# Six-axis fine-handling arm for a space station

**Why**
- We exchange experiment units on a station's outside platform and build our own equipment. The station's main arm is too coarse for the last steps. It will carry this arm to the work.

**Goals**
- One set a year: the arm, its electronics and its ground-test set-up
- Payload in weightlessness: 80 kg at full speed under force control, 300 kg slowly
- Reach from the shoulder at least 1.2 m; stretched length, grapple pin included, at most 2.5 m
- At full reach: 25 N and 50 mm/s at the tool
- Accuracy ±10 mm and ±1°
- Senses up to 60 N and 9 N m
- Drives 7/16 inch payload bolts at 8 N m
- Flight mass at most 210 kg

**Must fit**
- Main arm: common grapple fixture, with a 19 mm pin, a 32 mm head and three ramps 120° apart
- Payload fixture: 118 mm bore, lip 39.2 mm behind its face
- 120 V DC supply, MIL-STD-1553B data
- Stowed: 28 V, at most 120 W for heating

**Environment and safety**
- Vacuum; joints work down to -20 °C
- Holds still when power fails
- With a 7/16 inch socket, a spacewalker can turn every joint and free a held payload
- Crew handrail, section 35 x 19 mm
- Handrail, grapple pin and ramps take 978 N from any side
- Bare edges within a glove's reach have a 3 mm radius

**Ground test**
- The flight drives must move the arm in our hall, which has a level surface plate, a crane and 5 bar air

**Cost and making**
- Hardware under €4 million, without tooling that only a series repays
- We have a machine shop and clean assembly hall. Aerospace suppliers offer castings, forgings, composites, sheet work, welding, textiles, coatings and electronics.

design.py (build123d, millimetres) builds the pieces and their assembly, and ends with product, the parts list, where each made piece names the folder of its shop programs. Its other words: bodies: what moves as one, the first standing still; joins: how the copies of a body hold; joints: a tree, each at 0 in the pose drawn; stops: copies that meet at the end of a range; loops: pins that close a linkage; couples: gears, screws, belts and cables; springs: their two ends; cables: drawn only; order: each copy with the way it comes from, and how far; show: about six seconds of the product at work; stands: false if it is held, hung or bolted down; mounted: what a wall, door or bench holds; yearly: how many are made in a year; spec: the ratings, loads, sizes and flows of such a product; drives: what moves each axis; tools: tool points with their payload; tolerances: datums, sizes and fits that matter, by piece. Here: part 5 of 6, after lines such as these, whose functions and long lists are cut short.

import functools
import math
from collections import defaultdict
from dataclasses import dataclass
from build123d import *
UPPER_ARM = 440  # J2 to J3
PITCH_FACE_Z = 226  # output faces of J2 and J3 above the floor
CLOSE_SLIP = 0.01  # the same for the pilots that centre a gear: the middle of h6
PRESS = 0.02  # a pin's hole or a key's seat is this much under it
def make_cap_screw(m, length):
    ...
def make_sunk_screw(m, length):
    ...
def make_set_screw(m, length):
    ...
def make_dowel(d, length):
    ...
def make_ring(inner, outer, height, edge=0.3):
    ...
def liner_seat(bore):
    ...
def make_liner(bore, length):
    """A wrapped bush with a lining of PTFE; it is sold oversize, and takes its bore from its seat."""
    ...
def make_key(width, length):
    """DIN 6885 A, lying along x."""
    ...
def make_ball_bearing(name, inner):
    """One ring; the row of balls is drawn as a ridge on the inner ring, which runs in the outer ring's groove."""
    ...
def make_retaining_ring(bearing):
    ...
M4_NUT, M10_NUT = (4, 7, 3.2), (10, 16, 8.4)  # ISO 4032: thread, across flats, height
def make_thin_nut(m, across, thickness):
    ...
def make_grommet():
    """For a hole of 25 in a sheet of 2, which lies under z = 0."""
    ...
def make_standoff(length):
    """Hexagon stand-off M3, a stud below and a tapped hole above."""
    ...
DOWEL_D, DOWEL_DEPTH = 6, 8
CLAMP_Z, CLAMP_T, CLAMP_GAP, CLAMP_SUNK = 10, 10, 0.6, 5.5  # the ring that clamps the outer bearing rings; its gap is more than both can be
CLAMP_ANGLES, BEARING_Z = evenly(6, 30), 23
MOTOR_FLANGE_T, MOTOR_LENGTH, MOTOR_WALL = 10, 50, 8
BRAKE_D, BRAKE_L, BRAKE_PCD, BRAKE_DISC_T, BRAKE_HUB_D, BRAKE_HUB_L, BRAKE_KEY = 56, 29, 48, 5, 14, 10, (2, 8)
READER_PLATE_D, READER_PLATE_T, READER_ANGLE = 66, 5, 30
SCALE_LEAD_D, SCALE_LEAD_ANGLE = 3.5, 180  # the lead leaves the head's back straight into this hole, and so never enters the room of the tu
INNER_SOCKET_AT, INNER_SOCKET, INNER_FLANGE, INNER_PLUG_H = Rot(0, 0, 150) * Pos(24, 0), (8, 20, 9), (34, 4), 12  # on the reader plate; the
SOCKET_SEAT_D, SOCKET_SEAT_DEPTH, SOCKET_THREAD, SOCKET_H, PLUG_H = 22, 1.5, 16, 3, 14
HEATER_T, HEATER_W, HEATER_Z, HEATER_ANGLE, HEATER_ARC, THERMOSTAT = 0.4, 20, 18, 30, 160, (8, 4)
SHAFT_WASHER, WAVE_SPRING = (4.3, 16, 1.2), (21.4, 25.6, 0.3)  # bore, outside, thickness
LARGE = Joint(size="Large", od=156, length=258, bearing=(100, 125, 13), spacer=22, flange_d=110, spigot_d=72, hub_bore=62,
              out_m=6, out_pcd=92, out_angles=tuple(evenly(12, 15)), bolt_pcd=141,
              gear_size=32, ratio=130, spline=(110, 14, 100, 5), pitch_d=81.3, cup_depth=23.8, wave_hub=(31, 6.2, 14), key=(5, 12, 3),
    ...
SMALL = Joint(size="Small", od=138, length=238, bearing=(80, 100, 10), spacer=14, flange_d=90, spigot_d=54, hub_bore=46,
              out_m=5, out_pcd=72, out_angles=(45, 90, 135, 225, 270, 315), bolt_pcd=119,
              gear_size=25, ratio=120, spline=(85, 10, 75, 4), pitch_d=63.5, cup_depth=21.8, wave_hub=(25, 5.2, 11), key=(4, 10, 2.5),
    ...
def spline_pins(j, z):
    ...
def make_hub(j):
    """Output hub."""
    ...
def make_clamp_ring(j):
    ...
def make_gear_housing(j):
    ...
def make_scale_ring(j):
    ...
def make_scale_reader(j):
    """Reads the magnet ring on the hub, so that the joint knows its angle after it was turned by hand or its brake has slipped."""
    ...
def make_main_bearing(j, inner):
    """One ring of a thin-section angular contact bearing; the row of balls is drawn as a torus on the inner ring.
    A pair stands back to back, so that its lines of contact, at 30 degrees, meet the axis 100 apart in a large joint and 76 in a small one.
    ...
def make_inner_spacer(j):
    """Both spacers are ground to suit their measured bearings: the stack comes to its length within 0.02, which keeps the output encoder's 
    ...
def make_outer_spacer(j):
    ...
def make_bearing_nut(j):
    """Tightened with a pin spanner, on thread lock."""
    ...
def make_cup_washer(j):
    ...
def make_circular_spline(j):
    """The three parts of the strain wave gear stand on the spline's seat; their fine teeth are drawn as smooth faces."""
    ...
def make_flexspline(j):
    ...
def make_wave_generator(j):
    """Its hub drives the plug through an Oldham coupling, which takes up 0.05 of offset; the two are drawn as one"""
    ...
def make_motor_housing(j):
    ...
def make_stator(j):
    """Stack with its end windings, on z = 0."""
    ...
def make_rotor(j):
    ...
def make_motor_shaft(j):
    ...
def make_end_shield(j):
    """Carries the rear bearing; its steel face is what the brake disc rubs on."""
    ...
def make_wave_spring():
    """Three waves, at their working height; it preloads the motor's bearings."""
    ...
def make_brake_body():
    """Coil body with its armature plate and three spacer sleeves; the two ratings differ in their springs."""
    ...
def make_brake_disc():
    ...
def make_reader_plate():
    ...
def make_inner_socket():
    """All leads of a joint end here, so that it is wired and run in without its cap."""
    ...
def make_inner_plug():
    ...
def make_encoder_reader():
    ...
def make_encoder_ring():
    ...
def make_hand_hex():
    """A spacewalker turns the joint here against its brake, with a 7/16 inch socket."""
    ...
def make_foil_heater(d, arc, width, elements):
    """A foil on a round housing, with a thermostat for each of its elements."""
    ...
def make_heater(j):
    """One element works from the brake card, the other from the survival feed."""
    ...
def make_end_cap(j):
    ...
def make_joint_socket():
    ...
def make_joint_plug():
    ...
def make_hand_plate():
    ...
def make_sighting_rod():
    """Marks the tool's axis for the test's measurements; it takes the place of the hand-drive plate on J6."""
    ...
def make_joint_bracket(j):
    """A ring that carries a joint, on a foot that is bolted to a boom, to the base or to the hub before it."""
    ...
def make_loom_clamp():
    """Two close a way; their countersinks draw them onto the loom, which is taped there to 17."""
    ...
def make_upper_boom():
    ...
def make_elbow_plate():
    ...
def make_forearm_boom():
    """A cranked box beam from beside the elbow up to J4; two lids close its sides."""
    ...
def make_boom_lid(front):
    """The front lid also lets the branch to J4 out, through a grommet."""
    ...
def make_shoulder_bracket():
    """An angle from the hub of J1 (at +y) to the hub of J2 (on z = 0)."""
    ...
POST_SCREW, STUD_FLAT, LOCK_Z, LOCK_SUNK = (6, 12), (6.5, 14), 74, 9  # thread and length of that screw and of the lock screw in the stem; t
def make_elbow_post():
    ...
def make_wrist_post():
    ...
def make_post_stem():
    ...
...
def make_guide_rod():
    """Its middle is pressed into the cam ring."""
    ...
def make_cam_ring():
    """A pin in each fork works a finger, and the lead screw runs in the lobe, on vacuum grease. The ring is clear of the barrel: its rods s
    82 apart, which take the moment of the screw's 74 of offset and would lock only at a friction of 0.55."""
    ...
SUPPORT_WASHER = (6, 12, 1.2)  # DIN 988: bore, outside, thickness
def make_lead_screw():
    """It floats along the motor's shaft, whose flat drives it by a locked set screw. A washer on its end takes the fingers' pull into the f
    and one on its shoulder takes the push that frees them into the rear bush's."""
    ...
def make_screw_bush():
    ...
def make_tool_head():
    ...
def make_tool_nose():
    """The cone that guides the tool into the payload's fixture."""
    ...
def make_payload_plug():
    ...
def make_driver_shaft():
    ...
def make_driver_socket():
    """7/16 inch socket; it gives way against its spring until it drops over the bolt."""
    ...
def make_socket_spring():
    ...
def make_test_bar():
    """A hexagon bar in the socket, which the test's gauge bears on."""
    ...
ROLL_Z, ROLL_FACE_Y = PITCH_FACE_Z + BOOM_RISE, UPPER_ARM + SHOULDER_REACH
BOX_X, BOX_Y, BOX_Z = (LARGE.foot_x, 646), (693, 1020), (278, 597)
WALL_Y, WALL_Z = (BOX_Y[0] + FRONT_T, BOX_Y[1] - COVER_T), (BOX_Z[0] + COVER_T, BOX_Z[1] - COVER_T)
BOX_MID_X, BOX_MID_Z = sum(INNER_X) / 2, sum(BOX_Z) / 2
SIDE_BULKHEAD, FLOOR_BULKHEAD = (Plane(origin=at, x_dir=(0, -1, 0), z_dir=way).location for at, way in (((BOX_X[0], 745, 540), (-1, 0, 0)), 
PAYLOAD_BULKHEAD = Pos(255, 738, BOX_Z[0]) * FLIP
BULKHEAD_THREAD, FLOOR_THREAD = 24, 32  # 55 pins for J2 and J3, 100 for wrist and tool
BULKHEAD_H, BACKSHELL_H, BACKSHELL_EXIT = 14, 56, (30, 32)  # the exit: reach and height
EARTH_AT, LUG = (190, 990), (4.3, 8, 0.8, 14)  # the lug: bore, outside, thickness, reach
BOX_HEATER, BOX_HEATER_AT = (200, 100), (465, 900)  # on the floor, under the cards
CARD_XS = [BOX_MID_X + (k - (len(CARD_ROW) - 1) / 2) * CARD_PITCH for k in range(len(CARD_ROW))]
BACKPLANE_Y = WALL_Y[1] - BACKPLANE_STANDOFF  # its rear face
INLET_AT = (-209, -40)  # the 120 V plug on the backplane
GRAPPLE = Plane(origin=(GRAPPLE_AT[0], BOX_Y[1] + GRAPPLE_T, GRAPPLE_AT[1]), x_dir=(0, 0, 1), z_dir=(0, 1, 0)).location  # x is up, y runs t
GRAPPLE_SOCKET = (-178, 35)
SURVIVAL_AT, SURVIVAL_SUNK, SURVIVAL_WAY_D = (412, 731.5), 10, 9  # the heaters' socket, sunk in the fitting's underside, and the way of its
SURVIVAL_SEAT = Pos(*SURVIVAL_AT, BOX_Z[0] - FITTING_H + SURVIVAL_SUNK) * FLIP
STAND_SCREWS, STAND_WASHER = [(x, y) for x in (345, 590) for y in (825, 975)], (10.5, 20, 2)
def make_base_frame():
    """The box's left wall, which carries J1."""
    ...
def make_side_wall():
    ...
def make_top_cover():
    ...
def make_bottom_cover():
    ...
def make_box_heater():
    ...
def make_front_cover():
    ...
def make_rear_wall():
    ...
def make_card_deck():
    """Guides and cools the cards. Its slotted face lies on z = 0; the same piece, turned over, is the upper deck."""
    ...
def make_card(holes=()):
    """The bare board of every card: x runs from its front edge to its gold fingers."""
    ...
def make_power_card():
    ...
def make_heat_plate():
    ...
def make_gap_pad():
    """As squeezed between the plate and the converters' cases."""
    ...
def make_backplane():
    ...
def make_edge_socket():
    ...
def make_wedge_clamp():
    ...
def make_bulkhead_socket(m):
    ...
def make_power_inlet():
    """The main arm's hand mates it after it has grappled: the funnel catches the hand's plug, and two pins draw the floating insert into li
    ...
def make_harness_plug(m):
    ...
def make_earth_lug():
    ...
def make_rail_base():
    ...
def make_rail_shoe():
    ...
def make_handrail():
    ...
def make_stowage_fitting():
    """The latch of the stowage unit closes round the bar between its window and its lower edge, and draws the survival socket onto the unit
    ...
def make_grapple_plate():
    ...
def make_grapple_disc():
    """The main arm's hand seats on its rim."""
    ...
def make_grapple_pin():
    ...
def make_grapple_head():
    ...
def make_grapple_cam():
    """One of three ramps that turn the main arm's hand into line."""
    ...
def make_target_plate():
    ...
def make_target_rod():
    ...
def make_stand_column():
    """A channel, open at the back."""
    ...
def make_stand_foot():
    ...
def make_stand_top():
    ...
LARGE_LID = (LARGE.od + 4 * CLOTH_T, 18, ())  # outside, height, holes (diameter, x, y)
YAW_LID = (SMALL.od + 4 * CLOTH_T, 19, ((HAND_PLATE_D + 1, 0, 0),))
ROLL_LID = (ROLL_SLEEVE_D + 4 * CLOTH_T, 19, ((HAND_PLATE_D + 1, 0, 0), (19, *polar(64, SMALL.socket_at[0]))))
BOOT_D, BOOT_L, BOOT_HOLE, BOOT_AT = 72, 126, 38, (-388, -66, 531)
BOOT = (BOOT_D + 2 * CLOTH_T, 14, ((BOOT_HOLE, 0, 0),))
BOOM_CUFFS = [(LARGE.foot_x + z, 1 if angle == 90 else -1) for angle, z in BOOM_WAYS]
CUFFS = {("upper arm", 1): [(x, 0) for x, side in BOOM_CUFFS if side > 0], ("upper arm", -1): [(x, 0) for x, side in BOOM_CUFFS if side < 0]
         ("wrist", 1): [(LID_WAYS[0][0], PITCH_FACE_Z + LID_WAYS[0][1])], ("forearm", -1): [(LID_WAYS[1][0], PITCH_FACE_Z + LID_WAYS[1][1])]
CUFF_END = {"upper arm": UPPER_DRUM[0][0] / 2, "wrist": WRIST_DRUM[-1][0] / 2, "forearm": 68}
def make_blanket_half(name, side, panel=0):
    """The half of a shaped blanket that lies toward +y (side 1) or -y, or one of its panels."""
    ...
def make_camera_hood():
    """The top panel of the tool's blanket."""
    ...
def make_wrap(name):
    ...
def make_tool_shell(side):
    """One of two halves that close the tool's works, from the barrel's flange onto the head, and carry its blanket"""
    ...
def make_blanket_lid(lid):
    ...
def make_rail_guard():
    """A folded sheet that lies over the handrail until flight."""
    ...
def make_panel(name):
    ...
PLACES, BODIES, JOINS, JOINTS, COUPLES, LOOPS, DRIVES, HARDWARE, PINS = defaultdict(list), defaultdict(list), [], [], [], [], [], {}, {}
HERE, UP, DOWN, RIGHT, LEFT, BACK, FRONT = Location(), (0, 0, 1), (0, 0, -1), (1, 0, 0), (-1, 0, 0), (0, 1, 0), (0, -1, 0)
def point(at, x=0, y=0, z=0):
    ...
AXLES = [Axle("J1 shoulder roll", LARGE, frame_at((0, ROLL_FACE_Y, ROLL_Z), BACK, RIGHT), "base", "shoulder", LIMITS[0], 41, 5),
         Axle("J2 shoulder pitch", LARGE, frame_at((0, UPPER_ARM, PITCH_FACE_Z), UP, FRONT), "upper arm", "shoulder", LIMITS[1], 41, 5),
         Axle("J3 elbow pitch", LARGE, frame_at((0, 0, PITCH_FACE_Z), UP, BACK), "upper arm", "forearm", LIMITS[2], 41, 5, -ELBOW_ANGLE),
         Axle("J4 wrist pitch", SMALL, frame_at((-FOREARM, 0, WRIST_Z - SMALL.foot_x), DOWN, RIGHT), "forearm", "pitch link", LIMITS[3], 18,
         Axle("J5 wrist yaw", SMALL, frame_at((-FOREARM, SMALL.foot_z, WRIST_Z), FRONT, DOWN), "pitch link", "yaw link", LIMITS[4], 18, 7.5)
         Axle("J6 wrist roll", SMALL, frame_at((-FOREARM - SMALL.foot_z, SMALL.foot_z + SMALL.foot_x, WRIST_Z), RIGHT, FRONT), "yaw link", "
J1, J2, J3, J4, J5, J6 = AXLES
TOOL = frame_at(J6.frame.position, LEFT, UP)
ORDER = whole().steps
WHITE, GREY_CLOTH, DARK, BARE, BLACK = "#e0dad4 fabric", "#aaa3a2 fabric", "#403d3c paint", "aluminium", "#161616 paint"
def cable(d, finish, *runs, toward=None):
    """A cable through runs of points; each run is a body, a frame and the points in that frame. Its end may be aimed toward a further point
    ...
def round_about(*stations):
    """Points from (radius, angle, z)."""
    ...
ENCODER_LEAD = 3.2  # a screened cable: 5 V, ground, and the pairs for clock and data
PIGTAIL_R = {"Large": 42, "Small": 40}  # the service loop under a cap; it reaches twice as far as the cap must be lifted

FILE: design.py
def joint_leads(axle):
    """From motor, encoders, brake and heater to the inner socket, and the pigtail from there to the socket in the cap."""
    j, (angle, z) = axle.joint, axle.joint.socket_at
    back, case, notch, plate = j.eye_bore / 2 - SOCKET_SEAT_DEPTH - 9, j.motor_d / 2, j.shield_z - 6, j.encoder_z
    lane, rim, foil, loop = case + 3, READER_PLATE_D / 2 + 2.2, j.motor_z + HEATER_Z + HEATER_W, PIGTAIL_R[j.size]
    flank, scale, top = INNER_SOCKET_AT.position.length + INNER_SOCKET[0] / 2, j.scale_lead_r, plate + INNER_SOCKET[2] - 3 + INNER_PLUG_H
    turns = range(90, angle - 300, -45)
    ways = [(4, "white plastic", (j.stator[0] / 2 - 3, -3, notch), (case - 5, -1, notch + 0.5), (case + 1, 2, notch + 1), (lane, 20, notch + 4), (lane, 50, j.brake_z - 2), (min(lane, 39), 90, j.brake_z + 9), (rim, 120, plate - 13), (rim, 135, plate - 4), (rim - 0.5, 143, plate + 2), (flank, 152, plate + 4)),
            (ENCODER_LEAD, "grey plastic", (26, READER_ANGLE + 22.6, plate + 6), (28, 80, plate + 6), (31, 110, plate + 6), (33, 130, plate + 5), (flank + 0.3, 141, plate + 4)),
            (ENCODER_LEAD, "grey plastic", (scale, SCALE_LEAD_ANGLE, j.ceiling_z), (scale, SCALE_LEAD_ANGLE, j.ceiling_z + 8),
             (scale, SCALE_LEAD_ANGLE, j.motor_z), (scale, SCALE_LEAD_ANGLE, j.motor_z + MOTOR_FLANGE_T), (case + 4, SCALE_LEAD_ANGLE, j.motor_z + 30), (case + 2, 192, j.brake_z), (rim + 0.5, 204, plate - 11), (rim + 0.5, 196, plate - 1.5), (rim - 1, 181, plate + 3.2), (flank + 0.6, 164, plate + 4)),
            (5, "white plastic", (flank, 148, top - 4), (loop - 4, 124, top - 2), *((loop, a, top - 2 + (z + 1 - top) * k / len(turns)) for k, a in enumerate(turns)), (back + 0.5, angle - 348, z))]
    for k, colour in enumerate(("red plastic", "black plastic")):
        ways.append((1.2, colour, (BRAKE_D / 2, 172 - 3 * k, plate - 20), (rim - 2, 170 - 3 * k, plate - 12), (rim - 0.8, 166 - 3 * k, plate + 0.5), (flank + 0.3, 160 - 3 * k, plate + 2)))
    for k, colour in enumerate(("red plastic", "black plastic") * 2):
        ways.append((1.2, colour, (case + HEATER_T, 120 + 3 * k, foil - 1), (case + 2, 126 + 3 * k, j.shield_z), (case + 2, 141 + 2.2 * k, j.brake_z + 3), (rim, 153 + 2.2 * k, plate + 0.5), (flank + 0.3, 154 + 2.6 * k, plate + 4.5)))
    return [cable(d, finish, (axle.housing, axle.frame, *round_about(*stations))) for d, finish, *stations in ways]


def plug_of(axle, aside=0):
    """The end of a joint's plug, or with aside a point on its flank, toward the cap's top or its flange."""
    j = axle.joint
    return (axle.housing, axle.frame, *round_about((j.eye_bore / 2 - SOCKET_SEAT_DEPTH + SOCKET_H + PLUG_H - (6 if aside else 0), j.socket_at[0], j.socket_at[1] + aside)))


def junction_plug(name, aside=0):
    radius, angle = JUNCTION_PLUGS[name]
    return radius, angle + aside, JUNCTION_Z + BOARD_T


def tool_leads():
    """From the gauges to the sensor board, and from that, both motors, the camera and the cam's switches to the junction board.
    The heater's two meet the survival pair in the arm's plug. The driver motor's lead is fed out of the barrel before the motor goes in, and its slack lies outside."""
    board, (low, high), root, way, ways = SENSOR_HUB_H + SENSOR_STANDOFF + BOARD_T, SENSOR_BEAM_Z, GAUGE_R - 2.5, BARREL_WAY_ANGLE, []
    starts = [[(root, 0, high + 0.4), (48, 1, 20)], [(root, 4, high - 2.5), (48, 5, 20)], [(root, -4, high - 2.5), (48, -4, 20)], [(root, 0, low - 0.4), (root, 4, low - 1), (root, 8, low + 3), (48, 8, 20)]]
    for a in SENSOR_BEAM_ANGLES:
        for k, start in enumerate(starts):
            ways.append((0.6, "white plastic", *((r, a + turn, z) for r, turn, z in start), (45, a + start[-1][1] + 2, 29), (40, a + 9 + k, 35), (GAUGE_PLUG_AT[0], a + GAUGE_PLUG_AT[1] - 3 + 2 * k, board)))
    ways += [(3, "grey plastic", (*SENSOR_PLUG_AT, board), (SENSOR_PLUG_AT[0] - 2, way, 58), (30, way + 4, 71), (44, way + 4, BARREL_WAY_Z - 3), (60, way + 3, BARREL_WAY_Z - 3), (70, way + 6, 72), (71, 146, 62), junction_plug("Sensor board")),
             (4, "grey plastic", (DRIVER_MOTOR.can_d / 3, 180, HEAD_Z - DRIVER_MOTOR.length - 6), (22, 148, 72), (35, way - 3, BARREL_WAY_Z), (58, way - 2, BARREL_WAY_Z + 2), (74, way, 90), (76, way + 4, 126), (75, way - 9, 142),
              (75, way - 22, 126), (75, 121, 85), junction_plug("Driver motor")),
             (3, "grey plastic", (SCREW_R + 9, SCREW_ANGLE, BARREL_SHOULDER - FINGER_MOTOR.length - 6), (85, 200, 66), (86, 178, 68), (84, 155, 65), junction_plug("Finger motor")),
             (4, "black plastic", (CAMERA_R, -19, 56), (70, -40, 56), *((64, a, 56) for a in (-80, -120, -160)), (65, 184, 64), (66, 171, 62), junction_plug("Camera"))]
    ways += [(1.2, colour, (BARREL_D / 2 + HEATER_T, 84 + 3 * k, TOOL_HEATER_AT.position.Z + 1), (63, 84 + 3 * k, 89), (68, 90 + 2 * k, 82), (71, 98 + 1.5 * k, 68), junction_plug("Arm", 1.5 * k - 5)) for k, colour in enumerate(("red plastic", "black plastic"))]
    tail = CAM_D / 2 + SWITCH_GAP + SWITCH_L
    for k, z in enumerate(SWITCH_ZS):
        ways.append((3.2, "grey plastic", (tail, SWITCH_ANGLE, z), (tail + 6.5, SWITCH_ANGLE - 1 - k, z - 3), (tail + 9.5, SWITCH_ANGLE - 2 - 3 * k, z - 11), (tail + 8, SWITCH_ANGLE - 4 - 3 * k, z - 22), (tail + 4, SWITCH_ANGLE - 6 - 2 * k, 140), (74 + 4 * k, 275, 84),
                     (73 + 4 * k, 245, 58), (73 + 4 * k, 210, 56), (75 + 4 * k, 185, 62), (77 + 4 * k, 170, 60), junction_plug("Cam switches", 3 * k - 1.5)))
    return [cable(d, finish, ("tool", TOOL, *round_about(*stations))) for d, finish, *stations in ways]


LOOM_Y, LOOM_Z, PLUG_ROW, PLUG_Y = 998, {"floor": 514, "J1": 526, "side": 536}, 48, BACKPLANE_Y - BOARD_T - 10  # three looms run along above the backplane
LOOM_SLOTS = {"J1": (2, 3), "side": (2, 4, 5), "floor": (2, 6, 7, 8, 9, 15)}  # the card slots behind which each has a plug

# The cards slide out to the front, so all else keeps to the floor, under the lower deck, and to a lane between the base frame and the first card
LANE_X, FLOOR_RUN_Z, UNDER_RUN_Z = 144, 314, 305  # the floor loom crosses over the payload's and the survival leads
FLOOR_LOOM_START, SURVIVAL_LANE_X = (LANE_X, 800, 345), 139.5


def corner_bends(corners, radius):
    """The arcs that round the corners between a cable's ends."""
    for before, here, after in zip(corners, corners[1:], corners[2:]):
        inward, outward = (here - before).normalized(), (after - here).normalized()
        reach = radius * math.tan(math.radians(inward.get_angle(outward) / 2))
        yield Edge.make_tangent_arc(here - inward * reach, inward, here + outward * reach)

def laid(d, finish, *corners):
    """A cable that is tied down in the box: straight runs, and between them bends of a little over three diameters."""
    corners, stations = [Vector(corner) for corner in corners], []
    for bend in corner_bends(corners, 3 * d + 1):
        stations += [(bend @ t, bend % t) for t in (0, 0.5, 1)]
    stations = [(corners[0], stations[0][1]), *stations, (corners[-1], stations[-1][1])]
    return {"d": d, "finish": finish, "through": [["base", [round(v, 1) for v in at], [round(v, 3) for v in way]] for at, way in stations]}


def slack_loop(d, finish, radius, *runs):
    """A loop that a joint flexes; each run is a body and the corners that go with it. Bends less than a diameter apart run into each other."""
    bodies, corners = zip(*((body, Vector(corner)) for body, *points in runs for corner in points))
    stations = [(bodies[0], corners[0], (corners[1] - corners[0]).normalized())]
    for body, bend in zip(bodies[1:], corner_bends(corners, radius)):
        count, apart = math.ceil(bend.length / d), (bend @ 0 - stations[-1][1]).length > d
        stations += [(body, bend @ (k / count), bend % (k / count)) for k in range(0 if apart else 1, count + 1)]
    stations[-1] = (bodies[-1], corners[-1], stations[-1][2])
    return {"d": d, "finish": finish, "through": [[body, [round(v, 1) for v in at], [round(v, 3) for v in way]] for body, at, way in stations]}


def floor_branch(k):
    """The floor loom leaves its socket as four thin bundles, which bend tightly enough to stay under the cards' way."""
    x, y = FLOOR_BULKHEAD.position.X, FLOOR_BULKHEAD.position.Y + 6.2 * (k - 1.5)
    return laid(6, "white plastic", (x, y, WALL_Z[0] - 1), (x, y, FLOOR_RUN_Z), (LANE_X, y, FLOOR_RUN_Z), FLOOR_LOOM_START)


def survival_lead(*corners):
    """A pair from the survival socket, up through the fitting and the floor."""
    return laid(3, "yellow plastic", point(SURVIVAL_SEAT, z=-9), (*SURVIVAL_AT, UNDER_RUN_Z), *corners)


def box_heater_lead(colour, aside):
    thermostat = (BOX_HEATER_AT[0] + aside, BOX_HEATER_AT[1] - THERMOSTAT[0] / 2, WALL_Z[0] + 2.5)
    return laid(1.5, colour, point(Pos(aside, 0) * SURVIVAL_SEAT, z=-9), (SURVIVAL_AT[0] + aside, SURVIVAL_AT[1], UNDER_RUN_Z), thermostat)


def loom_at(name, slot):
    return CARD_XS[slot] - 30, LOOM_Y, LOOM_Z[name]


def loom_run(name):
    """Out of the lane behind the first card, and on to the last plug."""
    return (LANE_X, LOOM_Y, LOOM_Z[name]), loom_at(name, LOOM_SLOTS[name][-1])


def loom_branch(name, slot):
    x, z = CARD_XS[slot], BOX_MID_Z + PLUG_ROW
    return cable(4, "white plastic", ("base", HERE, loom_at(name, slot), (x - 8, LOOM_Y - 14, LOOM_Z[name] - 1), (x + 3, PLUG_Y - 11, z + 16), (x + 2, PLUG_Y - 9, z + 4), (x + 1, PLUG_Y, z)))


# Rails: 120 V DC, 4 A, from the main arm through the inlet in the grapple plate to the two power cards, each behind its
#   fuse. Its return is isolated from the ground of all else, but for 1.1 Mohm of bleed. Eight ballasted converters give
#   28 V, 10 A between them: 1.7 A for six brakes, 0.7 A for the cards' own 5 V and 3.3 V, 0.4 A for camera and sensor
#   board, and 6 A that the processors share out among the motors. The heaters' 2.2 A are off while motors run.
#   The brake card's two stop relays in series cut the feed of motors and brakes; without power every brake is shut. The
#   card precharges that feed, and reads both relays back before each start. It pulses the brakes' coils down to 24 V, and
#   feeds the heaters past the relays, so that they stay on after a stop. Each brake, each stop line, the heaters and the
#   tool have a fuse of their own. The console with the stop button is indoors.
#   Stowed, the arm has no supply from the main arm. The stowage unit then gives 28 V, 3.6 A, which it switches and fuses, through the survival
#   socket: straight to a second element in each joint's heater, and to the heaters of box and tool, 100 W in all. Each has its own thermostat,
#   and no card or processor takes part.
#   The payload's 120 V, 5 A is a feed of its own, which the station switches and protects; it passes from the inlet through
#   a connector of its own to the payload plug, without touching a board.
# Earth: from the inlet to the lug in the box, and through the harness to the shell of each joint's socket and of the payload plug.
# A joint takes 21 wires: 6 for the motor, 3 Hall, 4 for both encoders in a chain, 5 V, ground, 2 for the brake, 4 for the heater.
# J1 motor, encoders: drive card 1; brake, heater: brake card; by the lead through the base frame.
# J2 and J3: drive cards 2 and 3 and the brake card; by the loop from the side bulkhead, on 41 of its 55 pins, with one survival pair.
# J4 to J6: drive cards 4 to 6 and the brake card; by the loop from the floor bulkhead and the loops over J3, J4 and J5.
# Finger and driver motors, cam switches: tool drive card; gauges (sensor board) and camera: interface card; 14 wires, by the same
#   loops and the one round J6, to the junction board. With the earth and one survival pair, that is 74 of the floor bulkhead's 100 pins.
# The five processor cards close the speed loops and talk on the backplane's two RS-485 buses; the interface card alone is on the 1553 buses.
# A thick loop is a bundle in its blanket; what passes a loom clamp is the bundle alone.
WRAPPED, CORE = WHITE, "white plastic"
ROLL_PLUG_Y = ROLL_FACE_Y + LARGE.socket_at[1]
DRIVE_CUFF, MAIN_CUFF = (UPPER_ARM - x for x, _ in BOOM_CUFFS[:2])
CUFF_X, LEAD_Z = CUFF_END["upper arm"], PITCH_FACE_Z + LARGE.socket_at[1]
(REAR_WAY_X, REAR_WAY_Z), (FRONT_WAY_X, FRONT_WAY_Z) = CUFFS["wrist", 1][0], CUFFS["forearm", -1][0]
BOOT_END, ARCH_TOP, ARCH_CREST = (BOOT_AT[0] + BOOT_L, *BOOT_AT[1:]), (-179, -200, 781), (-172, -170, 794)
ARCH_BEND = 135  # radius of the slack loop's bends
CABLES = [
    # in the box: supply, buses and stop lines, earth, the payload's feed, and the looms to J1 and both bulkheads
    cable(7, "grey plastic", ("base", GRAPPLE, (*GRAPPLE_SOCKET, -12)), ("base", HERE, (244, 1003, 348), (226, 985, 362), (190, 982, 385), (BOX_MID_X + INLET_AT[0], PLUG_Y, BOX_MID_Z + INLET_AT[1]))),
    cable(5, "grey plastic", ("base", GRAPPLE, (GRAPPLE_SOCKET[0] + 2, GRAPPLE_SOCKET[1] + 7, -12)), ("base", HERE, (255, 999, 346), (280, 988, 354), (320, 987, 356), (560, 987, 356), (CARD_XS[-1] - 4, PLUG_Y - 2, 372), (CARD_XS[-1], PLUG_Y, BOX_MID_Z - PLUG_ROW + 3))),
    cable(2.5, "green-yellow plastic", ("base", GRAPPLE, (GRAPPLE_SOCKET[0] - 8, GRAPPLE_SOCKET[1], -12)), ("base", HERE, (243, 1000, 335), (228, 991, 305), (EARTH_AT[0] + LUG[3], EARTH_AT[1], WALL_Z[0] + 2))),
    laid(5, "orange plastic", point(GRAPPLE, GRAPPLE_SOCKET[0] + 4, GRAPPLE_SOCKET[1] - 2, -12), (243, 986, 350), (PAYLOAD_BULKHEAD.position.X, 986, UNDER_RUN_Z),
         point(PAYLOAD_BULKHEAD, z=BOX_Z[0] - UNDER_RUN_Z), point(PAYLOAD_BULKHEAD, z=-9)),
    cable(5, "black plastic", ("base", PAYLOAD_BULKHEAD, (0, 0, SOCKET_H + PLUG_H)), ("base", HERE, (256, 730, 240), (266, 700, 230), (285, 660, 238), (300, 630, 246))),
    laid(6, CORE, point(plug_of(J1)[1], *plug_of(J1)[2]), (LANE_X, ROLL_PLUG_Y, ROLL_Z), (LANE_X, 850, LOOM_Z["J1"]), *loom_run("J1")),
    laid(8, CORE, point(SIDE_BULKHEAD, z=-12), point(SIDE_BULKHEAD, z=BOX_X[0] - LANE_X - 1), *loom_run("side")),
    *(floor_branch(k) for k in range(4)),
    laid(12, CORE, FLOOR_LOOM_START, (LANE_X, 840, 365), (LANE_X, 915, LOOM_Z["floor"]), *loom_run("floor")),
    *(loom_branch(name, slot) for name, slots in LOOM_SLOTS.items() for slot in slots),
    # the survival feed: to the box's heater, to the floor bulkhead, and up the lane to J1's lead and the side bulkhead
    box_heater_lead("red plastic", -1), box_heater_lead("black plastic", 1),
    survival_lead(point(FLOOR_BULKHEAD, 10, 0, BOX_Z[0] - UNDER_RUN_Z), point(FLOOR_BULKHEAD, 10, 0, -12)),
    survival_lead((380, 719, UNDER_RUN_Z), (SURVIVAL_LANE_X, 719, UNDER_RUN_Z), (SURVIVAL_LANE_X, ROLL_PLUG_Y + 2, ROLL_Z), (SURVIVAL_LANE_X, 756, LOOM_Z["side"])),
    # over J1 and J2
    cable(44, WRAPPED, ("base", SIDE_BULKHEAD, (BACKSHELL_EXIT[0], 0, BACKSHELL_EXIT[1])), ("base", HERE, (88, 640, 528)), ("shoulder", HERE, (140, 555, 450), (205, 440, 335)),
          ("upper arm", HERE, (246, 310, 272), (222, 225, 288), (165, 225, 360), (CUFF_X, DRIVE_CUFF, ROLL_Z))),
    cable(56, WRAPPED, ("base", FLOOR_BULKHEAD, (BACKSHELL_EXIT[0], 0, BACKSHELL_EXIT[1])), ("base", HERE, (305, 600, 250)), ("shoulder", HERE, (309, 411, 221)),
          ("upper arm", HERE, (290, 185, 236), (233, 8, 288), (168, -16, 331), (131, 80, 378), (CUFF_X, MAIN_CUFF, ROLL_Z))),
    cable(12, CORE, ("upper arm", HERE, (CUFF_X, DRIVE_CUFF, ROLL_Z), (24, DRIVE_CUFF, ROLL_Z))),
    cable(6, CORE, ("upper arm", HERE, (24, DRIVE_CUFF + 3, ROLL_Z), (4, DRIVE_CUFF + 28, LEAD_Z - 9), (0, UPPER_ARM - LARGE.foot_x, LEAD_Z)), plug_of(J2)),
    cable(6, CORE, ("upper arm", HERE, (24, DRIVE_CUFF - 3, ROLL_Z), (2, DRIVE_CUFF - 45, LEAD_Z - 5), (0, LARGE.foot_x + 40, LEAD_Z)), plug_of(J3)),
    cable(16, CORE, ("upper arm", HERE, (CUFF_X, MAIN_CUFF, ROLL_Z), (-CUFF_X, MAIN_CUFF, ROLL_Z))),
    # over J3
    cable(50, WRAPPED, ("upper arm", HERE, (-CUFF_X, MAIN_CUFF, ROLL_Z), (-136, 200, 445), (-124, 360, 546), (-137, 430, 654), (-190, 440, 702), (-253, 440, 677)),
          ("forearm", HERE, (-300, 440, 614), (-315, 395, 486), (-312, 230, 385), (REAR_WAY_X, CUFF_END["wrist"], REAR_WAY_Z))),
    cable(14, CORE, ("forearm", HERE, (REAR_WAY_X, CUFF_END["wrist"], REAR_WAY_Z), (REAR_WAY_X, 38, REAR_WAY_Z), (REAR_WAY_X + 1, 30, REAR_WAY_Z), (-262, -2, 349), (-175, 2, 296),
                     (FRONT_WAY_X - 1, -30, FRONT_WAY_Z), (FRONT_WAY_X, -38, FRONT_WAY_Z), (FRONT_WAY_X, -CUFF_END["forearm"], FRONT_WAY_Z))),
    cable(6, CORE, ("forearm", HERE, (REAR_WAY_X, 28, REAR_WAY_Z), (REAR_WAY_X + 6, -20, REAR_WAY_Z + 4), (REAR_WAY_X + 2, -39, REAR_WAY_Z + 1), (REAR_WAY_X - 12, -46, REAR_WAY_Z - 8), (-334, -45, 344), (-362, -44, 329), (-392, -41, 322)), plug_of(J4, -9)),
    # over J4: one bundle, free from the front lid's clamp to the boot. It rises outside the sweep of J6's drum, and its slack lies in a loop over the forearm
    cable(62, WRAPPED, ("forearm", HERE, (FRONT_WAY_X, -CUFF_END["forearm"], FRONT_WAY_Z), (-116, -108, 292), (-100, -165, 371), (-107, -215, 465), (-132, -258, 554), (-165, -280, 641), (-188, -266, 720), ARCH_TOP), toward=ARCH_CREST),
    slack_loop(38, WRAPPED, ARCH_BEND, ("forearm", ARCH_TOP, ARCH_CREST), ("pitch link", (-103, 245, 765), (-101, 199, 459), (-149, -60, 551), BOOT_END)),
    cable(6, CORE, ("pitch link", HERE, BOOT_END, (-340, -66, 531), (-372, -66, 530)), plug_of(J5)),
    # over J5, and the rolling loops round J6: the tool's own, and the payload's
    cable(16, WRAPPED, ("pitch link", HERE, BOOT_END, (-200, -42, 520), (-160, 8, 492), (-144, 52, 445), (-150, 104, 418)), ("yaw link", HERE, (-168, 155, 438), (-188, 175, 486), (-238, 175, 515)),
          ("yaw link", J6.frame, *round_about((64, SMALL.socket_at[0], SMALL.length))), plug_of(J6, 9)),
    cable(6, CORE, plug_of(J6, -9), ("yaw link", J6.frame, *round_about((68, 64, 160), (LOOP_R, 74, 135), (LOOP_R, 95, 105), (LOOP_R + 1, LOOP_GAP_ANGLE - 3, 72), (LOOP_R, 134, 57), *((LOOP_R, a, 56) for a in range(160, 321, 32)), (LOOP_R, 330.5, 50.5), (LOOP_R, 335, 37))),
          ("tool", J6.frame, *round_about((LOOP_R, 330.5, 23.5), *((LOOP_R, a, 18) for a in (320, 293, 266, 242)))),
          ("tool", TOOL, *round_about((74, 41, -15.5), (79, 49, -9), (85, 56, -1), (88, 62, 14), (89, 68, 44), (87, 74, 72), (82, 87, 88), (76, 102, 76), junction_plug("Arm")))),
    cable(5, "orange plastic", plug_of(J6, -9), ("yaw link", J6.frame, *round_about((68, 69, 162), (LOOP_R, 80, 137), (LOOP_R, 101, 107), (LOOP_R + 1, LOOP_GAP_ANGLE + 1, 74), (LOOP_R, 134, 62.5), *((LOOP_R, a, 62) for a in range(160, 321, 32)), (LOOP_R, 340, 37))),
          ("tool", J6.frame, *round_about(*((LOOP_R, a, 12) for a in (320, 293, 266, 245)))),
          ("tool", TOOL, *round_about((73.5, 35, -11.5), (76, 43, -5), (83, 49, 1), (87, 54, 14), (86, 57, 48), (77, 60, 100), (74, 62, 165), (74, 62, HEAD_Z), (74, 62, HEAD_FRONT - 10)))),
    *(lead for axle in AXLES for lead in joint_leads(axle)),
    *tool_leads(),
]


if __name__ == "__main__":
    assembly = Compound(children=[
        *[at * make_hub(LARGE) for at in PLACES["Large hub"]],  # Large hub
        *[at * make_gear_housing(LARGE) for at in PLACES["Large gear housing"]],  # Large gear housing
        *[at * make_clamp_ring(LARGE) for at in PLACES["Large clamp ring"]],  # Large clamp ring
        *[at * make_bearing_nut(LARGE) for at in PLACES["Large bearing nut"]],  # Large bearing nut
        *[at * make_inner_spacer(LARGE) for at in PLACES["Large inner spacer"]],  # Large inner spacer
        *[at * make_outer_spacer(LARGE) for at in PLACES["Large outer spacer"]],  # Large outer spacer
        *[at * make_cup_washer(LARGE) for at in PLACES["Large cup washer"]],  # Large cup washer
        *[at * make_motor_shaft(LARGE) for at in PLACES["Large motor shaft"]],  # Large motor shaft
        *[at * make_end_shield(LARGE) for at in PLACES["Large end shield"]],  # Large end shield
        *[at * make_motor_housing(LARGE) for at in PLACES["Large motor housing"]],  # Large motor housing
        *[at * make_end_cap(LARGE) for at in PLACES["Large end cap"]],  # Large end cap
        *[at * make_joint_bracket(LARGE) for at in PLACES["Large joint bracket"]],  # Large joint bracket
        *[at * make_main_bearing(LARGE, True) for at in PLACES["Large main bearing inner ring"]],  # Large main bearing inner ring
        *[at * make_main_bearing(LARGE, False) for at in PLACES["Large main bearing outer ring"]],  # Large main bearing outer ring
        *[at * make_circular_spline(LARGE) for at in PLACES["Large circular spline"]],  # Large circular spline
        *[at * make_flexspline(LARGE) for at in PLACES["Large flexspline"]],  # Large flexspline
        *[at * make_wave_generator(LARGE) for at in PLACES["Large wave generator"]],  # Large wave generator
        *[at * make_stator(LARGE) for at in PLACES["Large motor stator"]],  # Large motor stator
        *[at * make_rotor(LARGE) for at in PLACES["Large motor rotor"]],  # Large motor rotor
        *[at * make_brake_body() for at in PLACES["Large brake body"]],  # Large brake body
        *[at * make_brake_disc() for at in PLACES["Large brake disc"]],  # Large brake disc
        *[at * make_heater(LARGE) for at in PLACES["Large heater"]],  # Large heater
        *[at * make_scale_ring(LARGE) for at in PLACES["Large output encoder ring"]],  # Large output encoder ring
        *[at * make_scale_reader(LARGE) for at in PLACES["Large output encoder reader"]],  # Large output encoder reader
        *[at * make_retaining_ring("6003") for at in PLACES["Large circlip"]],  # Large circlip
        *[at * make_key(5, 12) for at in PLACES["Key 5x12"]],  # Key 5x12
        *[at * make_ball_bearing("6003", True) for at in PLACES["Bearing 6003 inner ring"]],  # Bearing 6003 inner ring
        *[at * make_ball_bearing("6003", False) for at in PLACES["Bearing 6003 outer ring"]],  # Bearing 6003 outer ring
        *[at * make_hub(SMALL) for at in PLACES["Small hub"]],  # Small hub
        *[at * make_gear_housing(SMALL) for at in PLACES["Small gear housing"]],  # Small gear housing
        *[at * make_clamp_ring(SMALL) for at in PLACES["Small clamp ring"]],  # Small clamp ring
        *[at * make_bearing_nut(SMALL) for at in PLACES["Small bearing nut"]],  # Small bearing nut
        *[at * make_inner_spacer(SMALL) for at in PLACES["Small inner spacer"]],  # Small inner spacer
        *[at * make_outer_spacer(SMALL) for at in PLACES["Small outer spacer"]],  # Small outer spacer
        *[at * make_cup_washer(SMALL) for at in PLACES["Small cup washer"]],  # Small cup washer
        *[at * make_motor_shaft(SMALL) for at in PLACES["Small motor shaft"]],  # Small motor shaft
        *[at * make_end_shield(SMALL) for at in PLACES["Small end shield"]],  # Small end shield
        *[at * make_motor_housing(SMALL) for at in PLACES["Small motor housing"]],  # Small motor housing
        *[at * make_end_cap(SMALL) for at in PLACES["Small end cap"]],  # Small end cap
        *[at * make_joint_bracket(SMALL) for at in PLACES["Small joint bracket"]],  # Small joint bracket
        *[at * make_main_bearing(SMALL, True) for at in PLACES["Small main bearing inner ring"]],  # Small main bearing inner ring
        *[at * make_main_bearing(SMALL, False) for at in PLACES["Small main bearing outer ring"]],  # Small main bearing outer ring
        *[at * make_circular_spline(SMALL) for at in PLACES["Small circular spline"]],  # Small circular spline
        *[at * make_flexspline(SMALL) for at in PLACES["Small flexspline"]],  # Small flexspline
        *[at * make_wave_generator(SMALL) for at in PLACES["Small wave generator"]],  # Small wave generator
        *[at * make_stator(SMALL) for at in PLACES["Small motor stator"]],  # Small motor stator
        *[at * make_rotor(SMALL) for at in PLACES["Small motor rotor"]],  # Small motor rotor
        *[at * make_brake_body() for at in PLACES["Small brake body"]],  # Small brake body
        *[at * make_brake_disc() for at in PLACES["Small brake disc"]],  # Small brake disc
        *[at * make_heater(SMALL) for at in PLACES["Small heater"]],  # Small heater
        *[at * make_scale_ring(SMALL) for at in PLACES["Small output encoder ring"]],  # Small output encoder ring
        *[at * make_scale_reader(SMALL) for at in PLACES["Small output encoder reader"]],  # Small output encoder reader
        *[at * make_retaining_ring("6002") for at in PLACES["Small circlip"]],  # Small circlip
        *[at * make_key(4, 10) for at in PLACES["Key 4x10"]],  # Key 4x10
        *[at * make_ball_bearing("6002", True) for at in PLACES["Bearing 6002 inner ring"]],  # Bearing 6002 inner ring
        *[at * make_ball_bearing("6002", False) for at in PLACES["Bearing 6002 outer ring"]],  # Bearing 6002 outer ring
        *[at * make_ball_bearing("6000", True) for at in PLACES["Bearing 6000 inner ring"]],  # Bearing 6000 inner ring
        *[at * make_ball_bearing("6000", False) for at in PLACES["Bearing 6000 outer ring"]],  # Bearing 6000 outer ring
        *[at * make_wave_spring() for at in PLACES["Wave spring washer"]],  # Wave spring washer
        *[at * make_ring(*SHAFT_WASHER, 0.1) for at in PLACES["Shaft washer"]],  # Shaft washer
        *[at * make_key(2, 8) for at in PLACES["Key 2x8"]],  # Key 2x8
        *[at * make_encoder_ring() for at in PLACES["Encoder ring"]],  # Encoder ring
        *[at * make_encoder_reader() for at in PLACES["Encoder reader"]],  # Encoder reader
        *[at * make_joint_socket() for at in PLACES["Joint socket"]],  # Joint socket
        *[at * make_joint_plug() for at in PLACES["Joint plug"]],  # Joint plug
        *[at * make_inner_socket() for at in PLACES["Inner socket"]],  # Inner socket
        *[at * make_inner_plug() for at in PLACES["Inner plug"]],  # Inner plug
        *[at * make_reader_plate() for at in PLACES["Reader plate"]],  # Reader plate
        *[at * make_upper_boom() for at in PLACES["Upper boom"]],  # Upper boom
        *[at * make_elbow_plate() for at in PLACES["Elbow plate"]],  # Elbow plate
        *[at * make_forearm_boom() for at in PLACES["Forearm boom"]],  # Forearm boom
        *[at * make_boom_lid(False) for at in PLACES["Rear boom lid"]],  # Rear boom lid
        *[at * make_boom_lid(True) for at in PLACES["Front boom lid"]],  # Front boom lid
        *[at * make_loom_clamp() for at in PLACES["Loom clamp"]],  # Loom clamp
        *[at * make_thin_nut(*M4_NUT) for at in PLACES["Nut M4"]],  # Nut M4
        *[at * make_shoulder_bracket() for at in PLACES["Shoulder bracket"]],  # Shoulder bracket
        *[at * make_grommet() for at in PLACES["Grommet"]],  # Grommet
        *[at * make_hand_hex() for at in PLACES["Hand hexagon"]],  # Hand hexagon
        *[at * make_hand_plate() for at in PLACES["Hand plate"]],  # Hand plate
        *[at * make_tool_head() for at in PLACES["Tool head"]],  # Tool head
        *[at * make_sighting_rod() for at in PLACES["Sighting rod"]],  # Sighting rod
        *[at * make_elbow_post() for at in PLACES["Elbow post"]],  # Elbow post
        *[at * make_wrist_post() for at in PLACES["Wrist post"]],  # Wrist post
        *[at * make_post_collar() for at in PLACES["Post collar"]],  # Post collar
        *[at * make_post_stem() for at in PLACES["Post stem"]],  # Post stem
        *[at * make_air_pad() for at in PLACES["Air pad"]],  # Air pad
        *[at * make_ball_stud() for at in PLACES["Ball stud"]],  # Ball stud
        *[at * make_air_fitting() for at in PLACES["Air fitting"]],  # Air fitting
        *[at * make_set_screw(*POST_SCREW) for at in PLACES["Lock screw"]],  # Lock screw
        *[at * make_force_sensor() for at in PLACES["Force sensor"]],  # Force sensor
        *[at * make_loop_drum() for at in PLACES["Loop drum"]],  # Loop drum
        *[at * make_loop_cover() for at in PLACES["Loop cover"]],  # Loop cover
        *[at * make_tool_barrel() for at in PLACES["Tool barrel"]],  # Tool barrel
        *[at * make_carrier_plate() for at in PLACES["Carrier plate"]],  # Carrier plate
        *[at * make_switch_plate() for at in PLACES["Switch plate"]],  # Switch plate
        *[at * make_tool_nose() for at in PLACES["Tool nose"]],  # Tool nose
        *[at * make_finger() for at in PLACES["Finger"]],  # Finger
        *[at * make_cam_ring() for at in PLACES["Cam ring"]],  # Cam ring
        *[at * make_lead_screw() for at in PLACES["Lead screw"]],  # Lead screw
        *[at * make_driver_shaft() for at in PLACES["Driver shaft"]],  # Driver shaft
        *[at * make_driver_socket() for at in PLACES["Driver socket"]],  # Driver socket
        *[at * make_test_bar() for at in PLACES["Test bar"]],  # Test bar
        *[at * make_socket_spring() for at in PLACES["Socket spring"]],  # Socket spring
        *[at * make_gearbox(DRIVER_MOTOR) for at in PLACES["Driver motor gearbox"]],  # Driver motor gearbox
        *[at * make_motor_can(DRIVER_MOTOR) for at in PLACES["Driver motor"]],  # Driver motor
        *[at * make_gearmotor_shaft(DRIVER_MOTOR) for at in PLACES["Driver motor shaft"]],  # Driver motor shaft
        *[at * make_gearbox(FINGER_MOTOR) for at in PLACES["Finger motor gearbox"]],  # Finger motor gearbox
        *[at * make_motor_can(FINGER_MOTOR) for at in PLACES["Finger motor"]],  # Finger motor
        *[at * make_gearmotor_shaft(FINGER_MOTOR) for at in PLACES["Finger motor shaft"]],  # Finger motor shaft
        *[at * make_screw_bush() for at in PLACES["Screw bush"]],  # Screw bush
        *[at * make_ring(*SUPPORT_WASHER, 0.2) for at in PLACES["Support washer"]],  # Support washer
        *[at * make_guide_rod() for at in PLACES["Guide rod"]],  # Guide rod
        *[at * make_liner(ROD_D, LINER_L) for at in PLACES["Rod bush"]],  # Rod bush
        *[at * make_liner(PIVOT_D, PIVOT_BUSH_L) for at in PLACES["Pivot bush"]],  # Pivot bush
        *[at * make_release_bolt() for at in PLACES["Release bolt"]],  # Release bolt
        *[at * make_tool_shell(1) for at in PLACES["Tool shell A"]],  # Tool shell A
        *[at * make_tool_shell(-1) for at in PLACES["Tool shell B"]],  # Tool shell B
        *[at * make_foil_heater(*TOOL_HEATER, 1) for at in PLACES["Tool heater"]],  # Tool heater
        *[at * make_cam_switch() for at in PLACES["Cam switch"]],  # Cam switch
        *[at * make_thin_nut(SWITCH_M, *SWITCH_NUT) for at in PLACES["Switch nut"]],  # Switch nut
        *[at * make_strain_gauge() for at in PLACES["Strain gauge"]],  # Strain gauge
        *[at * make_camera() for at in PLACES["Camera"]],  # Camera
        *[at * make_payload_plug() for at in PLACES["Payload plug"]],  # Payload plug
        *[at * make_base_frame() for at in PLACES["Base frame"]],  # Base frame
        *[at * make_side_wall() for at in PLACES["Side wall"]],  # Side wall
        *[at * make_top_cover() for at in PLACES["Top cover"]],  # Top cover
        *[at * make_bottom_cover() for at in PLACES["Bottom cover"]],  # Bottom cover
        *[at * make_front_cover() for at in PLACES["Front cover"]],  # Front cover
        *[at * make_rear_wall() for at in PLACES["Rear wall"]],  # Rear wall
        *[at * make_stowage_fitting() for at in PLACES["Stowage fitting"]],  # Stowage fitting
        *[at * make_target_plate() for at in PLACES["Target plate"]],  # Target plate
        *[at * make_grapple_plate() for at in PLACES["Grapple plate"]],  # Grapple plate
        *[at * make_card_deck() for at in PLACES["Card deck"]],  # Card deck
        *[at * make_heat_plate() for at in PLACES["Heat plate"]],  # Heat plate
        *[at * make_gap_pad() for at in PLACES["Gap pad"]],  # Gap pad
        *[at * make_rail_base() for at in PLACES["Rail base"]],  # Rail base
        *[at * make_rail_shoe() for at in PLACES["Rail shoe"]],  # Rail shoe
        *[at * make_grapple_cam() for at in PLACES["Grapple cam"]],  # Grapple cam
        *[at * make_grapple_disc() for at in PLACES["Grapple disc"]],  # Grapple disc
        *[at * make_target_rod() for at in PLACES["Target rod"]],  # Target rod
        *[at * make_handrail() for at in PLACES["Handrail"]],  # Handrail
        *[at * make_grapple_pin() for at in PLACES["Grapple pin"]],  # Grapple pin
        *[at * make_grapple_head() for at in PLACES["Grapple head"]],  # Grapple head
        *[at * make_stand_foot() for at in PLACES["Stand foot"]],  # Stand foot
        *[at * make_stand_column() for at in PLACES["Stand column"]],  # Stand column
        *[at * make_stand_top() for at in PLACES["Stand top"]],  # Stand top
        *[at * make_card() for at in PLACES["Brake card"]],  # Brake card
        *[at * make_card() for at in PLACES["Drive card"]],  # Drive card
        *[at * make_card() for at in PLACES["Interface card"]],  # Interface card
        *[at * make_power_card() for at in PLACES["Power card"]],  # Power card
        *[at * make_card() for at in PLACES["Processor card"]],  # Processor card
        *[at * make_card() for at in PLACES["Tool drive card"]],  # Tool drive card
        *[at * make_backplane() for at in PLACES["Backplane"]],  # Backplane
        *[at * make_sensor_board() for at in PLACES["Sensor board"]],  # Sensor board

        *[at * make_junction_board() for at in PLACES["Junction board"]],  # Junction board
        *[at * make_edge_socket() for at in PLACES["Edge socket"]],  # Edge socket
        *[at * make_wedge_clamp() for at in PLACES["Wedge clamp"]],  # Wedge clamp
        *[at * make_power_inlet() for at in PLACES["Power inlet"]],  # Power inlet
        *[at * make_earth_lug() for at in PLACES["Earth lug"]],  # Earth lug
        *[at * make_joint_socket() for at in PLACES["Survival socket"]],  # Survival socket
        *[at * make_box_heater() for at in PLACES["Box heater"]],  # Box heater
        *[at * make_bulkhead_socket(BULKHEAD_THREAD) for at in PLACES["Side bulkhead socket"]],  # Side bulkhead socket
        *[at * make_harness_plug(BULKHEAD_THREAD) for at in PLACES["Side harness plug"]],  # Side harness plug
        *[at * make_bulkhead_socket(FLOOR_THREAD) for at in PLACES["Floor bulkhead socket"]],  # Floor bulkhead socket
        *[at * make_harness_plug(FLOOR_THREAD) for at in PLACES["Floor harness plug"]],  # Floor harness plug
        *[at * make_joint_socket() for at in PLACES["Payload feed socket"]],  # Payload feed socket
        *[at * make_joint_plug() for at in PLACES["Payload feed plug"]],  # Payload feed plug
        *[at * make_standoff(8) for at in PLACES["Stand-off M3x8"]],  # Stand-off M3x8
        *[at * make_standoff(12) for at in PLACES["Stand-off M3x12"]],  # Stand-off M3x12
        *[at * make_standoff(40) for at in PLACES["Stand-off M3x40"]],  # Stand-off M3x40
        *[at * make_ring(*STAND_WASHER, 0.1) for at in PLACES["Washer M10"]],  # Washer M10
        *[at * make_thin_nut(*M10_NUT) for at in PLACES["Nut M10"]],  # Nut M10
        *[at * make_cap_screw(6, 25) for at in PLACES["Cap screw M6x25"]],  # Cap screw M6x25
        *[at * make_cap_screw(4, 8) for at in PLACES["Cap screw M4x8"]],  # Cap screw M4x8
        *[at * make_sunk_screw(6, 25) for at in PLACES["Countersunk screw M6x25"]],  # Countersunk screw M6x25
        *[at * make_cap_screw(5, 25) for at in PLACES["Cap screw M5x25"]],  # Cap screw M5x25
        *[at * make_cap_screw(3, 6) for at in PLACES["Cap screw M3x6"]],  # Cap screw M3x6
        *[at * make_sunk_screw(6, 20) for at in PLACES["Countersunk screw M6x20"]],  # Countersunk screw M6x20
        *[at * make_cap_screw(8, 25) for at in PLACES["Cap screw M8x25"]],  # Cap screw M8x25
        *[at * make_cap_screw(5, 12) for at in PLACES["Cap screw M5x12"]],  # Cap screw M5x12
        *[at * make_cap_screw(10, 25) for at in PLACES["Cap screw M10x25"]],  # Cap screw M10x25
        *[at * make_cap_screw(8, 25) for at in PLACES["Cap screw M8x25, thread lock"]],  # Cap screw M8x25, thread lock
        *[at * make_cap_screw(3, 16) for at in PLACES["Cap screw M3x16"]],  # Cap screw M3x16
        *[at * make_cap_screw(4, 8) for at in PLACES["Cap screw M4x8, thread lock"]],  # Cap screw M4x8, thread lock
        *[at * make_cap_screw(5, 35) for at in PLACES["Cap screw M5x35"]],  # Cap screw M5x35
        *[at * make_cap_screw(3, 40) for at in PLACES["Cap screw M3x40"]],  # Cap screw M3x40
        *[at * make_set_screw(3, 4) for at in PLACES["Set screw M3x4, thread lock"]],  # Set screw M3x4, thread lock
        *[at * make_cap_screw(3, 14) for at in PLACES["Cap screw M3x14"]],  # Cap screw M3x14
        *[at * make_cap_screw(6, 30) for at in PLACES["Cap screw M6x30"]],  # Cap screw M6x30
        *[at * make_cap_screw(4, 14) for at in PLACES["Cap screw M4x14"]],  # Cap screw M4x14
        *[at * make_cap_screw(8, 20) for at in PLACES["Cap screw M8x20"]],  # Cap screw M8x20
        *[at * make_cap_screw(3, 8) for at in PLACES["Cap screw M3x8"]],  # Cap screw M3x8
        *[at * make_cap_screw(6, 20) for at in PLACES["Cap screw M6x20, thread lock"]],  # Cap screw M6x20, thread lock
        *[at * make_cap_screw(4, 30) for at in PLACES["Cap screw M4x30"]],  # Cap screw M4x30
        *[at * make_cap_screw(5, 30) for at in PLACES["Cap screw M5x30"]],  # Cap screw M5x30
        *[at * make_cap_screw(4, 12) for at in PLACES["Cap screw M4x12"]],  # Cap screw M4x12
        *[at * make_cap_screw(4, 16) for at in PLACES["Cap screw M4x16"]],  # Cap screw M4x16
        *[at * make_cap_screw(5, 20) for at in PLACES["Cap screw M5x20"]],  # Cap screw M5x20
        *[at * make_cap_screw(4, 20) for at in PLACES["Cap screw M4x20"]],  # Cap screw M4x20
        *[at * make_cap_screw(4, 10) for at in PLACES["Cap screw M4x10"]],  # Cap screw M4x10
        *[at * make_set_screw(6, 6) for at in PLACES["Set screw M6x6, thread lock"]],  # Set screw M6x6, thread lock
        *[at * make_set_screw(4, 5) for at in PLACES["Set screw M4x5"]],  # Set screw M4x5
        *[at * make_set_screw(6, 12) for at in PLACES["Set screw M6x12, thread lock"]],  # Set screw M6x12, thread lock
        *[at * make_set_screw(10, 25) for at in PLACES["Set screw M10x25"]],  # Set screw M10x25
        *[at * make_cap_screw(5, 16) for at in PLACES["Cap screw M5x16"]],  # Cap screw M5x16
        *[at * make_cap_screw(4, 25) for at in PLACES["Cap screw M4x25"]],  # Cap screw M4x25
        *[at * make_cap_screw(6, 35) for at in PLACES["Cap screw M6x35"]],  # Cap screw M6x35
        *[at * make_cap_screw(6, 40) for at in PLACES["Cap screw M6x40"]],  # Cap screw M6x40
        *[at * make_sunk_screw(3, 10) for at in PLACES["Countersunk screw M3x10"]],  # Countersunk screw M3x10
        *[at * make_sunk_screw(4, 12) for at in PLACES["Countersunk screw M4x12"]],  # Countersunk screw M4x12
        *[at * make_sunk_screw(4, 14) for at in PLACES["Countersunk screw M4x14"]],  # Countersunk screw M4x14
        *[at * make_dowel(6, 24) for at in PLACES["Pin 6x24"]],  # Pin 6x24
        *[at * make_dowel(6, 16) for at in PLACES["Pin 6x16"]],  # Pin 6x16
        *[at * make_dowel(3, 16) for at in PLACES["Pin 3x16"]],  # Pin 3x16
        *[at * make_dowel(8, 28) for at in PLACES["Pin 8x28"]],  # Pin 8x28
        *[at * make_dowel(5, 30) for at in PLACES["Pin 5x30"]],  # Pin 5x30
        *[at * make_dowel(4, 20) for at in PLACES["Pin 4x20"]],  # Pin 4x20
        *[at * make_dowel(5, 16) for at in PLACES["Pin 5x16"]],  # Pin 5x16
        *[at * make_dowel(4, 16) for at in PLACES["Pin 4x16"]],  # Pin 4x16
        *[at * make_dowel(6, 20) for at in PLACES["Pin 6x20"]],  # Pin 6x20
        *[at * make_blanket_half("upper arm", 1) for at in PLACES["Upper arm blanket A"]],  # Upper arm blanket A
        *[at * make_blanket_half("upper arm", 1, 1) for at in PLACES["Upper arm blanket A2"]],  # Upper arm blanket A2
        *[at * make_blanket_half("upper arm", 1, 2) for at in PLACES["Upper arm blanket A3"]],  # Upper arm blanket A3
        *[at * make_blanket_half("upper arm", -1) for at in PLACES["Upper arm blanket B"]],  # Upper arm blanket B
        *[at * make_blanket_half("upper arm", -1, 1) for at in PLACES["Upper arm blanket B2"]],  # Upper arm blanket B2
        *[at * make_blanket_half("wrist", 1) for at in PLACES["Wrist blanket A"]],  # Wrist blanket A
        *[at * make_blanket_half("wrist", 1, 1) for at in PLACES["Wrist blanket A2"]],  # Wrist blanket A2
        *[at * make_blanket_half("wrist", -1) for at in PLACES["Wrist blanket B"]],  # Wrist blanket B
        *[at * make_blanket_half("forearm", 1) for at in PLACES["Forearm blanket A"]],  # Forearm blanket A
        *[at * make_blanket_half("forearm", -1) for at in PLACES["Forearm blanket B"]],  # Forearm blanket B
        *[at * make_blanket_half("forearm", -1, 1) for at in PLACES["Forearm blanket B2"]],  # Forearm blanket B2
        *[at * make_blanket_half("elbow", 1) for at in PLACES["Elbow blanket A"]],  # Elbow blanket A
        *[at * make_blanket_half("elbow", -1) for at in PLACES["Elbow blanket B"]],  # Elbow blanket B
        *[at * make_blanket_half("tool", 1) for at in PLACES["Tool blanket A"]],  # Tool blanket A
        *[at * make_blanket_half("tool", -1) for at in PLACES["Tool blanket B"]],  # Tool blanket B
        *[at * make_camera_hood() for at in PLACES["Camera hood"]],  # Camera hood
        *[at * make_blanket_half("head", 1) for at in PLACES["Head blanket A"]],  # Head blanket A
        *[at * make_blanket_half("head", -1) for at in PLACES["Head blanket B"]],  # Head blanket B
        *[at * make_wrap("J1 sleeve") for at in PLACES["J1 sleeve"]],  # J1 sleeve
        *[at * make_wrap("J2 sleeve") for at in PLACES["J2 sleeve"]],  # J2 sleeve
        *[at * make_wrap("J5 sleeve") for at in PLACES["J5 sleeve"]],  # J5 sleeve
        *[at * make_wrap("J6 sleeve") for at in PLACES["J6 sleeve"]],  # J6 sleeve
        *[at * make_wrap("Elbow hem") for at in PLACES["Elbow hem"]],  # Elbow hem
        *[at * make_wrap("Elbow band") for at in PLACES["Elbow band"]],  # Elbow band
        *[at * make_wrap("Band tab") for at in PLACES["Band tab"]],  # Band tab
        *[at * make_wrap("Wrist hem") for at in PLACES["Wrist hem"]],  # Wrist hem
        *[at * make_wrap("Wrist band") for at in PLACES["Wrist band"]],  # Wrist band
        *[at * make_wrap("Wrist flap") for at in PLACES["Wrist flap"]],  # Wrist flap
        *[at * make_wrap("J6 band") for at in PLACES["J6 band"]],  # J6 band
        *[at * make_wrap("Boot sleeve") for at in PLACES["Boot sleeve"]],  # Boot sleeve
        *[at * make_blanket_lid(LARGE_LID) for at in PLACES["Large blanket lid"]],  # Large blanket lid
        *[at * make_blanket_lid(YAW_LID) for at in PLACES["J5 blanket lid"]],  # J5 blanket lid
        *[at * make_blanket_lid(ROLL_LID) for at in PLACES["J6 blanket lid"]],  # J6 blanket lid
        *[at * make_blanket_lid(BOOT) for at in PLACES["Cable boot"]],  # Cable boot
        *[at * make_wrap("Wide hook tape") for at in PLACES["Wide hook tape"]],  # Wide hook tape
        *[at * make_wrap("Narrow hook tape") for at in PLACES["Narrow hook tape"]],  # Narrow hook tape
        *[at * make_panel("Front blanket") for at in PLACES["Front blanket"]],  # Front blanket
        *[at * make_panel("Front flap") for at in PLACES["Front flap"]],  # Front flap
        *[at * make_panel("Front hem") for at in PLACES["Front hem"]],  # Front hem
        *[at * make_panel("Side blanket") for at in PLACES["Side blanket"]],  # Side blanket
        *[at * make_panel("Top blanket") for at in PLACES["Top blanket"]],  # Top blanket
        *[at * make_panel("Top flap") for at in PLACES["Top flap"]],  # Top flap
        *[at * make_panel("Grapple blanket") for at in PLACES["Grapple blanket"]],  # Grapple blanket
        *[at * make_panel("Pull tab") for at in PLACES["Pull tab"]],  # Pull tab
        *[at * make_rail_guard() for at in PLACES["Rail guard"]],  # Rail guard
    ])


def toleranced(d, z, size, position=0.03):
    return {"at": [d / 2, 0, z], "size": size, "position": position, "ra": 0.8}


def placed(d, z):
    return {"at": [d / 2, 0, z], "place": 0.05}


def gear_tolerances(j):
    """The seats that keep wave generator, circular spline (h6) and cup in line, and the faces that clamp the main bearings.
    The wave generator stands 0.022 off the spline in the middle of these bands, and 0.044 at their ends."""
    lip = (j.bearing[1] + j.outer_lip) / 2 + 1
    pins = [{"at": point(at), "d": j.gear_pin - PRESS, "position": 0.03} for at in spline_pins(j, j.spline_z - DOWEL_DEPTH / 2)]
    return {f"{j.size} hub": {"features": [toleranced(j.bearing[0], BEARING_Z + 5, "h6"), toleranced(j.cup_boss[1] - CLOSE_SLIP, j.hub_top + 1, "js6")]},
            f"{j.size} gear housing": {"features": [toleranced(j.bearing[1], j.nut_z - 5, "H6", 0.01), toleranced(j.spline[0], j.spline_z + 5, "H6", 0.01), placed(lip, j.nut_z), placed(j.od - 4, CLAMP_Z + CLAMP_T + CLAMP_GAP), *pins]},
            f"{j.size} clamp ring": {"features": [placed(lip, BEARING_Z), placed(j.od - 4, CLAMP_Z + CLAMP_T)]},
            f"{j.size} motor housing": {"features": [toleranced(j.spline[0] - CLOSE_SLIP, j.motor_z + 2, "js6", 0.02)]}}


def rod_seats(z):
    return [{"at": [x, y, z], "d": liner_seat(ROD_D), "size": "JS7", "position": 0.03} for x, y in RODS]
